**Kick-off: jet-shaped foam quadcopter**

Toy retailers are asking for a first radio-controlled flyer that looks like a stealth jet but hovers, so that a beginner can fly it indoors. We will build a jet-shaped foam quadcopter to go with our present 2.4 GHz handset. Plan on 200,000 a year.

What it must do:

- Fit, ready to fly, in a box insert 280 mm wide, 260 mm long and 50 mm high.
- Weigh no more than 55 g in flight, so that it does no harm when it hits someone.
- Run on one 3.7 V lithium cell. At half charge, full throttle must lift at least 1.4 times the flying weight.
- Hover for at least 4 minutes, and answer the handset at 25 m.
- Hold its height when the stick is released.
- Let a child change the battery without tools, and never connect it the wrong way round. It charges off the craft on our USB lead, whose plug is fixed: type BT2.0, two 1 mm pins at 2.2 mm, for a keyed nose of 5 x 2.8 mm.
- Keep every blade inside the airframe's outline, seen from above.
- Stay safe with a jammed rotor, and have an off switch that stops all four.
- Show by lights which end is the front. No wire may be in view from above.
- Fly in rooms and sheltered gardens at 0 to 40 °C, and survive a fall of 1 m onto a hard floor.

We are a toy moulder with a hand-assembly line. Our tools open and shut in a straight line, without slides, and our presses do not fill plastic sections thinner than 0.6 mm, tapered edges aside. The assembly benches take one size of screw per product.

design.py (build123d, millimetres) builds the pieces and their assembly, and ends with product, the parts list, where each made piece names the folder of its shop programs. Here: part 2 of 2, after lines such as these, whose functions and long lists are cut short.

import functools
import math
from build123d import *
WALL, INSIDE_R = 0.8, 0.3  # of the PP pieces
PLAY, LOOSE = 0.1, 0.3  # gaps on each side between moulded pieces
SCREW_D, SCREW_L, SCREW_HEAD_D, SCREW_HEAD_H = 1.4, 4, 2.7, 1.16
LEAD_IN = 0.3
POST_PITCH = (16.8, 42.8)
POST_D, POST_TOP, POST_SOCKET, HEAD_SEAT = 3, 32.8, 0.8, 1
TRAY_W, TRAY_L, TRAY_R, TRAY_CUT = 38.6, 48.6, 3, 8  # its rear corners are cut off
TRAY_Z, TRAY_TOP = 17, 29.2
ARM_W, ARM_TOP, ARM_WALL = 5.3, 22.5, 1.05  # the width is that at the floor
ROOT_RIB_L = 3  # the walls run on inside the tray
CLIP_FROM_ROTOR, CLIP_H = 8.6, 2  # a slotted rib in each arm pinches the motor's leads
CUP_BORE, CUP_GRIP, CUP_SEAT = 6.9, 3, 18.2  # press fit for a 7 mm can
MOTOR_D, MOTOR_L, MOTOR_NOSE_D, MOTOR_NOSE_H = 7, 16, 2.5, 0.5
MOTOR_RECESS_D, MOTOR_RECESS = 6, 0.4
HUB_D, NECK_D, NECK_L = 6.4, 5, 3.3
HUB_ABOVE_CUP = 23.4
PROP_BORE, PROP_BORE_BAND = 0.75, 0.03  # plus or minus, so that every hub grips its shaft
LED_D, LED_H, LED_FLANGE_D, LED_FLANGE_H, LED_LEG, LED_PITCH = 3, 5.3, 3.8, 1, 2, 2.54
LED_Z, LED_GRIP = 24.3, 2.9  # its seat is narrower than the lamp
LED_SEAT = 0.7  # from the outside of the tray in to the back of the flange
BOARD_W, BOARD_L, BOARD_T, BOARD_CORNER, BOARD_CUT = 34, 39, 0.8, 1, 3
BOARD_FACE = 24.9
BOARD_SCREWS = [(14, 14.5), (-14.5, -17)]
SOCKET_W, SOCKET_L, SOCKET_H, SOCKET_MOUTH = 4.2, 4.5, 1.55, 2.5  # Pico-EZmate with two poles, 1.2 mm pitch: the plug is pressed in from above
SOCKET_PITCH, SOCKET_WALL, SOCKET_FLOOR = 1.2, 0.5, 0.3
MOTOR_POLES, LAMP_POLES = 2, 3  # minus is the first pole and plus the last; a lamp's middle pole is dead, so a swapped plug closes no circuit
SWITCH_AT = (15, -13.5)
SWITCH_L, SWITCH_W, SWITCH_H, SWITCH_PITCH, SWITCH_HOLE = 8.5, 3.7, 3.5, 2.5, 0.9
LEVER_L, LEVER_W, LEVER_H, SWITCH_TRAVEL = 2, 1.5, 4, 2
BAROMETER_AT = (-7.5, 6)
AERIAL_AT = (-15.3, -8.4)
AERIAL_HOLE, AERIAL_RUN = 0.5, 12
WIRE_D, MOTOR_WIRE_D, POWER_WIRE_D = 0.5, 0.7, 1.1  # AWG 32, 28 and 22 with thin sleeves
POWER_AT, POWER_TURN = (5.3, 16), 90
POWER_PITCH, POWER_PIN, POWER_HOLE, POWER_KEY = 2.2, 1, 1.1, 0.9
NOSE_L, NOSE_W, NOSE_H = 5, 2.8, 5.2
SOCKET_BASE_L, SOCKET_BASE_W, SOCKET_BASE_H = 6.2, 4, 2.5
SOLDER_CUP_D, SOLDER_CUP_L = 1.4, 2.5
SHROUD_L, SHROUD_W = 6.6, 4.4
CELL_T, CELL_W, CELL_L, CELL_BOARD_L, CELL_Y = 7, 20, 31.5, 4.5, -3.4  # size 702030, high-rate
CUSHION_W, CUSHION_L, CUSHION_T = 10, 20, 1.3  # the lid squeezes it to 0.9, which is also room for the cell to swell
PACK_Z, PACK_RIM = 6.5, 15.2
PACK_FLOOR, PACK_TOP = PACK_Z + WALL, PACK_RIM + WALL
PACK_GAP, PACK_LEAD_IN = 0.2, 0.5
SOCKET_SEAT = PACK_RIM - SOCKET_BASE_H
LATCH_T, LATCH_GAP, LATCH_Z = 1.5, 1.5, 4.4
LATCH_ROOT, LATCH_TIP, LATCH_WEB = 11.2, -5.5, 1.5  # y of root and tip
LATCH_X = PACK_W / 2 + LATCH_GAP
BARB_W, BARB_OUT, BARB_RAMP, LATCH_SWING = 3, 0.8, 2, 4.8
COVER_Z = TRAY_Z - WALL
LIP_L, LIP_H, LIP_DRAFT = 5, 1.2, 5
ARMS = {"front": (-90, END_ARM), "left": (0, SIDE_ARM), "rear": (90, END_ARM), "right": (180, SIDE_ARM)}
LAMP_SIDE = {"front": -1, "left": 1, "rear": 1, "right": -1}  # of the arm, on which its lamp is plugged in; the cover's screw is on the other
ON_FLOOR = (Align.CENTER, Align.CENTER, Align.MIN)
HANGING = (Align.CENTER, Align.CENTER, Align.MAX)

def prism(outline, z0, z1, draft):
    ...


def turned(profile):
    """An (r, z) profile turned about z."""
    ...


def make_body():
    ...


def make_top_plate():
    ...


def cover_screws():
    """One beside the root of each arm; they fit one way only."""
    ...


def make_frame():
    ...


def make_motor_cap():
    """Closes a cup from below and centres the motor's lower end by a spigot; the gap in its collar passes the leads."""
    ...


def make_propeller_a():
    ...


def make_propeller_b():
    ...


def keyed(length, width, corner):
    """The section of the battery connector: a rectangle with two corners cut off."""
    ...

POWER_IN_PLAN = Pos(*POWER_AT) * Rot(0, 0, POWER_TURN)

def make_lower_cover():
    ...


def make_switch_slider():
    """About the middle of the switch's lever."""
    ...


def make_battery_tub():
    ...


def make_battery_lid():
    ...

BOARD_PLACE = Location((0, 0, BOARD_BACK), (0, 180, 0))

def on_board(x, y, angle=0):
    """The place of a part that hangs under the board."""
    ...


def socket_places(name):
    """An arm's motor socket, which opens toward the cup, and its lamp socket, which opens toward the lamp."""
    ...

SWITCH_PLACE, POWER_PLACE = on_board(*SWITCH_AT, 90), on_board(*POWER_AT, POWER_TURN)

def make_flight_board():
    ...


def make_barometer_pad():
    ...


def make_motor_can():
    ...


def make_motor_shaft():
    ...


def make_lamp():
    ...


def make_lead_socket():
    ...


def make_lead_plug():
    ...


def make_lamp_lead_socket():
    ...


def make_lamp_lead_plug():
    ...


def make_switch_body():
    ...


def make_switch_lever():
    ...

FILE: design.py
def make_battery_plug():
    """Its pins stand inside the shroud."""
    height = BOARD_FACE - COVER_Z
    floor = BOARD_FACE - PACK_RIM - NOSE_H - PACK_GAP
    with BuildPart() as plug:
        add(prism(keyed(SHROUD_L, SHROUD_W, POWER_KEY), 0, height, 0))
        add(prism(keyed(NOSE_L + PLAY, NOSE_W + PLAY, POWER_KEY), floor, height, 0), mode=Mode.SUBTRACT)
        chamfer(plug.faces().sort_by(Axis.Z)[-1].inner_wires()[0].edges(), LEAD_IN)
        with Locations((0, 0, -2.3)), GridLocations(POWER_PITCH, 0, 2, 1):
            Cylinder(POWER_PIN / 2, 2.3 + height - 1, align=ON_FLOOR)
    return plug.part


def make_battery_socket():
    """About the shoulder between its base and its nose."""
    with BuildPart() as socket:
        add(prism(keyed(NOSE_L, NOSE_W, POWER_KEY), 0, NOSE_H, 0))
        chamfer(socket.faces().sort_by(Axis.Z)[-1].edges(), LEAD_IN)
        add(prism(keyed(SOCKET_BASE_L, SOCKET_BASE_W, POWER_KEY), -SOCKET_BASE_H, 0, 0))
        with Locations((0, 0, NOSE_H)), GridLocations(POWER_PITCH, 0, 2, 1):
            Hole(POWER_PIN / 2 - 0.01, NOSE_H)  # the sleeves grip the pins
        with Locations((0, 0, -SOCKET_BASE_H)), GridLocations(POWER_PITCH, 0, 2, 1):
            Cylinder(SOLDER_CUP_D / 2, SOLDER_CUP_L, align=HANGING)
    return socket.part


def make_cell():
    pouch = CELL_L - CELL_BOARD_L
    with BuildPart() as cell:
        with Locations((0, -CELL_BOARD_L / 2)):
            Box(CELL_W, pouch, CELL_T, align=ON_FLOOR)
        fillet(cell.edges().filter_by(Axis.Y), 0.3 * CELL_T)
        fillet(cell.faces().sort_by(Axis.Y)[0].edges(), 0.12 * CELL_T)
        with Locations((0, pouch / 2, CELL_T / 2)):
            Box(CELL_W - 1.5, CELL_BOARD_L, 0.6 * CELL_T)  # protection board under its tape
    return cell.part


def make_cell_cushion():
    with BuildPart() as cushion:
        Box(CUSHION_W, CUSHION_L, CUSHION_T, align=ON_FLOOR)
    return cushion.part


def make_screw():
    r, head = SCREW_D / 2, SCREW_HEAD_D / 2
    with BuildPart() as screw:
        add(turned([(0, -SCREW_L), (0.15, -SCREW_L), (r, 0.8 * SCREW_D - SCREW_L), (r, 0), (head, 0), (head, 0.67), (0.7 * head, SCREW_HEAD_H), (0, SCREW_HEAD_H)]))
        with Locations((0, 0, SCREW_HEAD_H)), PolarLocations(0, 2, angular_range=180):
            Box(1.5, 0.35, 0.6, align=HANGING, mode=Mode.SUBTRACT)  # cross recess
    return screw.part


# ---------------------------------------------------------------- places and wiring

def in_cup(name, height):
    angle, arm = ARMS[name]
    return Rot(0, 0, angle) * Pos(arm["reach"], 0, arm["cup_z"] + height)


def lamp_place(name):
    angle, arm = ARMS[name]
    return Rot(0, 0, angle) * Pos(arm["root"] - LED_SEAT, 0, LED_Z) * Rot(0, 90, 0)


UP, DOWN, INWARD = (0, 0, 1), (0, 0, -1), (-1, 0, 0)
BEND = 3.2  # a lead's least radius, in diameters


def wire(name, colour, d, way):
    """A lead along (point, direction) pairs that are given for an arm which points to +x."""
    turn = lambda v: list(Vector(v).rotate(Axis.Z, ARMS[name][0]))
    return {"d": d, "finish": f"{colour} plastic", "through": [["airframe", turn(p), turn(t)] for p, t in way]}


def plug_pole(name, which, plus):
    """Where the plus or the minus lead enters its plug, for an arm which points to +x. Pole 1 is at the socket's -x."""
    span = ((MOTOR_POLES, LAMP_POLES)[which] - 1) * SOCKET_PITCH
    mouth = Pos(span / 2 if plus else -span / 2, -SOCKET_MOUTH, (SOCKET_H + SOCKET_FLOOR) / 2)
    return (Rot(0, 0, -ARMS[name][0]) * socket_places(name)[which] * mouth).position


def motor_lead(name, colour, plus):
    """Out of the brush cap, under the can, up the gusset, through the clip, along the arm, under the lamp and up into the plug."""
    arm, bend = ARMS[name][1], BEND * MOTOR_WIRE_D
    reach, root, start = arm["reach"], arm["root"], arm["cup_z"] + CUP_SEAT - MOTOR_L + MOTOR_RECESS
    end = plug_pole(name, 0, plus)
    v, close = end.Y, math.copysign(MOTOR_WIRE_D / 2, end.Y)
    rise, run, high = reach - 1 - 2 * bend, arm["back"][-1][1] - ARM_WALL - CLIP_H / 2, ARM_TOP - ARM_WALL - CLIP_H / 2
    way = [((reach - 1, v, start), DOWN), ((reach - 1 - bend, v, start - bend), INWARD), ((rise, v, start), UP),
           ((rise, close, run - bend), UP), ((rise - bend, close, run), INWARD), ((reach - CLIP_FROM_ROTOR - 2, close, run), INWARD),
           ((root + 7, v, high), INWARD), ((root - 2, v, high), INWARD), (end, INWARD)]
    return wire(name, colour, MOTOR_WIRE_D, way)


def lamp_lead(name, colour, plus):
    """Off the lamp's leg and round into the plug beside it, the two side by side."""
    leg, side = ARMS[name][1]["root"] - LED_SEAT - LED_LEG, LAMP_SIDE[name]
    end, other = plug_pole(name, 1, plus), plug_pole(name, 1, not plus)
    near = end.X > other.X
    v = (side if near else -side) * LED_PITCH / 2
    bend = min(leg - end.X, 4 * WIRE_D + (0 if near else other.X - end.X))
    return wire(name, colour, WIRE_D, [((leg, v, LED_Z), INWARD), ((leg - bend, v + side * bend, end.Z), (0, side, 0)), (end, (0, side, 0))])


def cell_lead(colour, plus):
    """From the protection board round into the side of its solder cup; the plus pole is the front one."""
    start, y = CELL_Y + CELL_L / 2, POWER_AT[1] + (-1 if plus else 1) * POWER_PITCH / 2
    x, z = POWER_AT[0] - SOLDER_CUP_D / 2, SOCKET_SEAT - SOLDER_CUP_L + POWER_WIRE_D
    run = 2 * (y - start)
    return {"d": POWER_WIRE_D, "finish": f"{colour} plastic",
            "through": [["battery", [x - run - 1, start, z], [0.6, 0.8, 0]], ["battery", [x - 1, y, z], [1, 0, 0]], ["battery", [x, y, z], [1, 0, 0]]]}


def aerial():
    """A quarter wave at 2.4 GHz, laid round the front corner of the tray."""
    x, y = AERIAL_AT
    front, z = 1 - BOARD_L / 2, TRAY_Z + LIP_H
    return {"d": WIRE_D, "finish": "grey plastic",
            "through": [["airframe", [x, y, BOARD_FACE], DOWN], ["airframe", [x, y - 6, z], [0, -1, 0]],
                        ["airframe", [x + 4, front, z], [1, 0, 0]], ["airframe", [x + 4 + AERIAL_RUN, front, z], [1, 0, 0]]]}


if __name__ == "__main__":
    can, shaft, cap, lamp, screw = make_motor_can(), make_motor_shaft(), make_motor_cap(), make_lamp(), make_screw()
    socket, plug, prop_a, prop_b = make_lead_socket(), make_lead_plug(), make_propeller_a(), make_propeller_b()
    lamp_socket, lamp_plug = make_lamp_lead_socket(), make_lamp_lead_plug()
    sockets, lamp_sockets = zip(*(socket_places(name) for name in ARMS))
    assembly = Compound(children=[
        Location() * make_frame(),  # Frame-1
        Location() * make_body(),  # Body-1
        Location() * make_top_plate(),  # Top plate-1
        Location() * make_lower_cover(),  # Lower cover-1
        *[in_cup(name, CUP_SEAT) * can for name in ARMS],  # Motor
        *[in_cup(name, CUP_SEAT) * shaft for name in ARMS],  # Motor shaft
        *[in_cup(name, 0) * cap for name in ARMS],  # Motor cap
        *[in_cup(name, HUB_ABOVE_CUP) * prop_a for name in ("front", "rear")],  # Propeller A
        *[in_cup(name, HUB_ABOVE_CUP) * prop_b for name in ("left", "right")],  # Propeller B
        lamp_place("front") * lamp,  # Green LED-1
        *[lamp_place(name) * lamp for name in ("left", "right")],  # Blue LED
        lamp_place("rear") * lamp,  # Red LED-1
        BOARD_PLACE * make_flight_board(),  # Flight board-1
        *[place * socket for place in sockets],  # Lead socket
        *[place * plug for place in sockets],  # Lead plug
        *[place * lamp_socket for place in lamp_sockets],  # Lamp lead socket
        *[place * lamp_plug for place in lamp_sockets],  # Lamp lead plug
        SWITCH_PLACE * make_switch_body(),  # Switch-1
        SWITCH_PLACE * make_switch_lever(),  # Switch lever-1
        Pos(SWITCH_AT[0], SWITCH_AT[1] + SWITCH_TRAVEL / 2) * make_switch_slider(),  # Switch slider-1
        POWER_PLACE * make_battery_plug(),  # Battery plug-1
        on_board(*BAROMETER_AT) * make_barometer_pad(),  # Barometer pad-1
        Location() * make_battery_tub(),  # Battery tub-1
        Location() * make_battery_lid(),  # Battery lid-1
        Pos(0, CELL_Y - CELL_BOARD_L / 2, PACK_FLOOR + CELL_T) * make_cell_cushion(),  # Cell cushion-1
        Pos(0, CELL_Y, PACK_FLOOR) * make_cell(),  # Cell-1
        Pos(0, 0, PACK_RIM) * POWER_IN_PLAN * make_battery_socket(),  # Battery socket-1
        *[Pos(0, 0, POST_TOP + HEAD_SEAT) * at * screw for at in GridLocations(*POST_PITCH, 2, 2)],  # Screw
        *[on_board(*at) * screw for at in BOARD_SCREWS],  # Screw
        *[Pos(0, 0, COVER_Z) * at * Rot(0, 180, 0) * screw for at in cover_screws()],  # Screw
    ])

    def copies(piece, first, last):
        return [f"{piece}-{n}" for n in range(first, last + 1)]

    MOTOR = "coreless motor 7 x 16, shaft 0.8 x 7, 3.7 V, 17000 rpm/V, 0.85 ohm"
    SWITCH = "slide switch SPDT, 8.5 x 3.7, 2 mm travel, lever 4, 0.5 A"
    PROPELLERS = dict(zip(ARMS, ["Propeller A-1", "Propeller B-1", "Propeller A-2", "Propeller B-2"]))
    LAMPS = ["Green LED-1", "Blue LED-1", "Red LED-1", "Blue LED-2"]
    SOCKETS, PLUGS = (copies(f"Lead {part}", 1, 4) + copies(f"Lamp lead {part}", 1, 4) for part in ("socket", "plug"))
    LEAD_COLOURS = {"front": ("red", "blue"), "left": ("white", "black"), "rear": ("red", "blue"), "right": ("white", "black")}
    SPIN = {"front": -1, "left": 1, "rear": -1, "right": 1}  # 1 is anticlockwise from above

    def spin(front, left, rear, right):
        return {f"{name} rotor": 360 * turns for name, turns in zip(ARMS, (front, left, rear, right))}

    product = {
        "name": "Jet-shaped foam quadcopter",
        "yearly": 200000,
        "pieces": {
            "Body": {"folder": "body", "material": "foam", "finish": "#586e5e plastic"},
            "Top plate": {"folder": "top_plate", "material": "ABS", "finish": "black plastic"},
            "Frame": {"folder": "frame", "material": "PP", "finish": "#2b2c2e plastic"},
            "Lower cover": {"folder": "lower_cover", "material": "PP", "finish": "#2b2c2e plastic"},
            "Motor cap": {"folder": "motor_cap", "material": "TPE", "finish": "black rubber"},
            "Propeller A": {"folder": "propeller_a", "material": "PA6", "finish": "#5c5d60 plastic"},
            "Propeller B": {"folder": "propeller_b", "material": "PA6", "finish": "#5c5d60 plastic"},
            "Battery tub": {"folder": "battery_tub", "material": "PP", "finish": "#2b2c2e plastic"},
            "Battery lid": {"folder": "battery_lid", "material": "PP", "finish": "#2b2c2e plastic"},
            "Switch slider": {"folder": "switch_slider", "material": "acetal (POM)", "finish": "black plastic"},
            "Flight board": {"folder": "flight_board", "material": "FR4", "finish": "green"},
            "Barometer pad": {"folder": "barometer_pad", "material": "foam", "finish": "dark grey plastic"},
            "Motor": {"bought": MOTOR, "material": "steel, nickel plated", "finish": "nickel", "grams": 2.48},
            "Motor shaft": {"bought": MOTOR, "material": "stainless steel", "finish": "steel", "grams": 0.08},
            **{f"{colour} LED": {"bought": f"{colour.lower()} LED lamp 3 mm, 20 mA, with leads", "material": "epoxy", "finish": f"{tint} plastic", "grams": 0.12}
               for colour, tint in (("Green", "#20f060"), ("Blue", "#20c8ff"), ("Red", "#ff2020"))},
            "Lead socket": {"bought": "surface-mount board socket, Pico-EZmate type, 1.2 mm pitch, 2 poles, 3 A", "material": "LCP", "finish": "black plastic", "grams": 0.03},
            "Lead plug": {"bought": "keyed crimp plug, Pico-EZmate type, 1.2 mm pitch, 2 poles, 3 A", "material": "PA66", "finish": "white plastic", "grams": 0.03},
            "Lamp lead socket": {"bought": "surface-mount board socket, Pico-EZmate type, 1.2 mm pitch, 3 poles, 2 A", "material": "LCP", "finish": "black plastic", "grams": 0.04},
            "Lamp lead plug": {"bought": "keyed crimp plug, Pico-EZmate type, 1.2 mm pitch, 3 poles, 2 A", "material": "PA66", "finish": "white plastic", "grams": 0.04},
            "Switch": {"bought": SWITCH, "material": "zinc steel", "finish": "zinc steel", "grams": 0.24},
            "Switch lever": {"bought": SWITCH, "material": "pom", "finish": "black plastic", "grams": 0.04},
            "Battery plug": {"bought": "keyed battery plug BT2.0 for boards, two shrouded 1 mm pins, 9 A", "material": "PA66, gilt brass", "finish": "black plastic", "grams": 0.3},
            "Battery socket": {"bought": "keyed battery socket BT2.0 with solder cups, two 1 mm sleeves, 9 A", "material": "PA66, gilt brass", "finish": "black plastic", "grams": 0.2},
            "Cell": {"bought": "lithium polymer pouch cell 702030, 3.7 V, 300 mAh, 30C, with 10 A protection board, thermal cut-out and leads", "material": "foil pouch, lithium polymer", "finish": "silver foil", "grams": 7.9},
            "Cell cushion": {"bought": "self-adhesive foam tape 10 x 1.3", "material": "foam", "finish": "white plastic", "grams": 0.03},
            "Screw": {"bought": f"TAPPING {SCREW_D}x{SCREW_L}", "finish": "blackened steel"},
        },
        "bodies": {
            "airframe": ["Frame-1"],
            **{f"{name} rotor": [f"Motor shaft-{n}", PROPELLERS[name]] for n, name in enumerate(ARMS, 1)},
            "switch": ["Switch lever-1", "Switch slider-1"],
            "battery": ["Battery tub-1", "Battery lid-1", "Cell-1", "Cell cushion-1", "Battery socket-1"],
        },
        "joins": [
            *[[f"{piece}-{n}", "Frame-1", "press"] for piece in ("Motor", "Motor cap") for n in range(1, 5)],
            *[[PROPELLERS[name], f"Motor shaft-{n}", "press"] for n, name in enumerate(ARMS, 1)],
            *[[copy, "Frame-1", "press"] for copy in LAMPS],
            *[[copy, "Flight board-1", "solder"] for copy in (*SOCKETS, "Switch-1", "Battery plug-1")],
            *[[*mates, "press"] for mates in zip(PLUGS, SOCKETS)],  # a friction lock that is unplugged by hand
            ["Barometer pad-1", "Flight board-1", "glue"],  # at its edges only; it bulges over the sensor
            ["Cell cushion-1", "Cell-1", "glue"],
            ["Battery lid-1", "Battery tub-1", "weld"],
        ],
        "joints": [
            *[{"name": f"{name} rotor", "type": "hinge", "on": "airframe", "moves": f"{name} rotor",
               "at": list(in_cup(name, CUP_SEAT).position), "axis": [0, 0, SPIN[name]]} for name in ARMS],
            {"name": "power", "type": "slide", "on": "airframe", "moves": "switch", "at": [*SWITCH_AT, BOARD_FACE - SWITCH_H], "axis": [0, -1, 0],
             "range": [0, SWITCH_TRAVEL], "holds_by": ["Switch lever-1", "Switch-1"]},
            {"name": "battery", "type": "slide", "on": "airframe", "moves": "battery", "at": [0, 0, PACK_TOP], "axis": [0, 0, -1], "range": [0, 14],
             "comes_out": True, "lifted": True, "after": {"left latch": LATCH_SWING, "right latch": LATCH_SWING}, "holds_by": ["Battery socket-1", "Battery plug-1"]},  # these stop it rattling; the two latches carry it
        ],
        "limbs": [{"name": f"{name} latch", "of": "Battery tub-1", "at": [side * (LATCH_X + LATCH_T / 2), LATCH_ROOT - WALL, PACK_FLOOR], "axis": [0, 0, -side], "range": [0, LATCH_SWING],
                   "box": [[min(side * (LATCH_X - LOOSE), side * TRAY_W), LATCH_TIP - WALL, 0], [max(side * (LATCH_X - LOOSE), side * TRAY_W), LATCH_ROOT - WALL, BOARD_FACE]]}
                  for name, side in (("left", 1), ("right", -1))],
        # Rated is full throttle on a half-full cell: 1.6 A, 34000 rpm and 20 g of thrust each. Peak is at the driver's limit of 3 A.
        "drives": [{"joint": f"{name} rotor", "by": [f"Motor-{n}", f"Motor shaft-{n}"], "rated": 0.00085, "peak": 0.0016, "speed": 50000 * 6, "brake": False}
                   for n, name in enumerate(ARMS, 1)],
        "balances": True,
        # Rails. VBAT: the cell, 3.7 V, by its two leads, the battery socket and plug J1, all good for 9 A. Hovering takes 2.5 A,
        #              full throttle 6.4 A, and 7.8 A with one rotor jammed. The cell's protection cuts at 10 A.
        #              The module is charged out of the craft, on the USB lead, which is an accessory like the handset.
        #        VSW: VBAT behind slide switch SW1, 0.1 A, for the lamps and the regulator.
        #        +2V8: regulator U5, 40 mA, for controller U1, receiver U2, motion sensor U3 and barometer U4; it holds down to a cell of 2.9 V.
        # Motors front, left, rear, right: MOSFETs Q1 to Q4 (5 A), shunts R21 to R24, sockets J2 to J5 (3 A), a pair of leads (3 A) along each arm.
        #              U1 reads each shunt in every pulse and holds the motor to 3 A; after 0.2 s at that limit it stops all four.
        # Lamps front, left, rear, right: MOSFET Q5 and a resistor each, three-pole sockets J6 to J9, one pair of leads each, the anode's on the plus pole.
        # Sensors lie on the board, and the aerial is a wire on J10 with a free end. There are no brakes or encoders.
        # Stop: with SW1 off the controller is dead and resistors hold all gates low, which cuts the drives.
        "cables": [
            *[motor_lead(name, colour, plus) for name in ARMS for colour, plus in zip(LEAD_COLOURS[name], (True, False))],
            *[lamp_lead(name, colour, plus) for name in ARMS for colour, plus in (("red", True), ("black", False))],
            cell_lead("red", True), cell_lead("black", False),
            aerial(),
        ],
        "order": [
            {"put": ["Frame-1"]},
            *[{"put": [f"Motor-{n}", f"Motor shaft-{n}"], "from": DOWN, "travel": 30} for n in range(1, 5)],
            {"put": copies("Motor cap", 1, 4), "from": DOWN, "travel": 10},
            *[{"put": [copy], "path": [list(Vector(-LED_H - ROOT_RIB_L, 0, 0).rotate(Axis.Z, angle)), [0, 0, -25]]} for copy, (angle, _) in zip(LAMPS, ARMS.values())],
            {"group": "electronics", "steps": [
                {"put": ["Flight board-1"]},
                {"put": [*SOCKETS, "Battery plug-1"], "from": DOWN, "travel": 10},
                {"put": ["Switch-1", "Switch lever-1"], "from": DOWN, "travel": 20},
                {"put": ["Barometer pad-1"], "from": DOWN, "travel": 20}]},
            {"put": ["@electronics"], "from": DOWN, "travel": 30},
            {"put": copies("Screw", 5, 6), "from": DOWN, "travel": 30},
            {"put": PLUGS, "from": DOWN, "travel": 25},  # they come crimped to the leads of motors and lamps
            {"put": ["Switch slider-1"], "from": DOWN, "travel": 20},
            {"put": ["Lower cover-1"], "from": DOWN, "travel": 20},
            {"put": copies("Screw", 7, 10), "from": DOWN, "travel": 20},
            {"put": ["Body-1"], "from": UP, "travel": 40},
            {"put": ["Top plate-1"], "from": UP, "travel": 15},
            {"put": copies("Screw", 1, 4), "from": UP, "travel": 20},
            {"put": list(PROPELLERS.values()), "from": UP, "travel": 25},
            {"group": "module", "steps": [
                {"put": ["Battery tub-1"]},
                {"put": ["Cell-1", "Battery socket-1"], "from": UP, "travel": 10},  # already soldered to each other
                {"put": ["Cell cushion-1"], "from": UP, "travel": 10},
                {"put": ["Battery lid-1"], "from": UP, "travel": 15}]},
            {"put": ["@module"], "from": DOWN, "travel": 20},
        ],
        "show": [
            {"light": True, "seconds": 0.5},
            {"move": spin(2, 2, 2, 2), "seconds": 1, "steady": True},  # idle
            {"move": spin(8, 8, 8, 8), "seconds": 1.5, "steady": True},  # climb
            {"move": spin(11, 12, 13, 12), "seconds": 1, "steady": True},  # pitch forward
            {"move": spin(15, 15, 17, 17), "seconds": 1, "steady": True},  # roll left
            {"move": spin(20, 18, 22, 20), "seconds": 1, "steady": True},  # yaw
            {"move": {"power": SWITCH_TRAVEL}, "seconds": 0.3},  # landed, and switched off
            {"light": False, "seconds": 0.2},
        ],
        "tolerances": {name: {"features": [{"at": [0, 0, -NECK_L / 2], "d": PROP_BORE, "size": [-PROP_BORE_BAND, PROP_BORE_BAND]}]} for name in ("Propeller A", "Propeller B")},
        "spec": {"size": [246, 235, 45], "grams": 45, "volts": 3.7},
    }
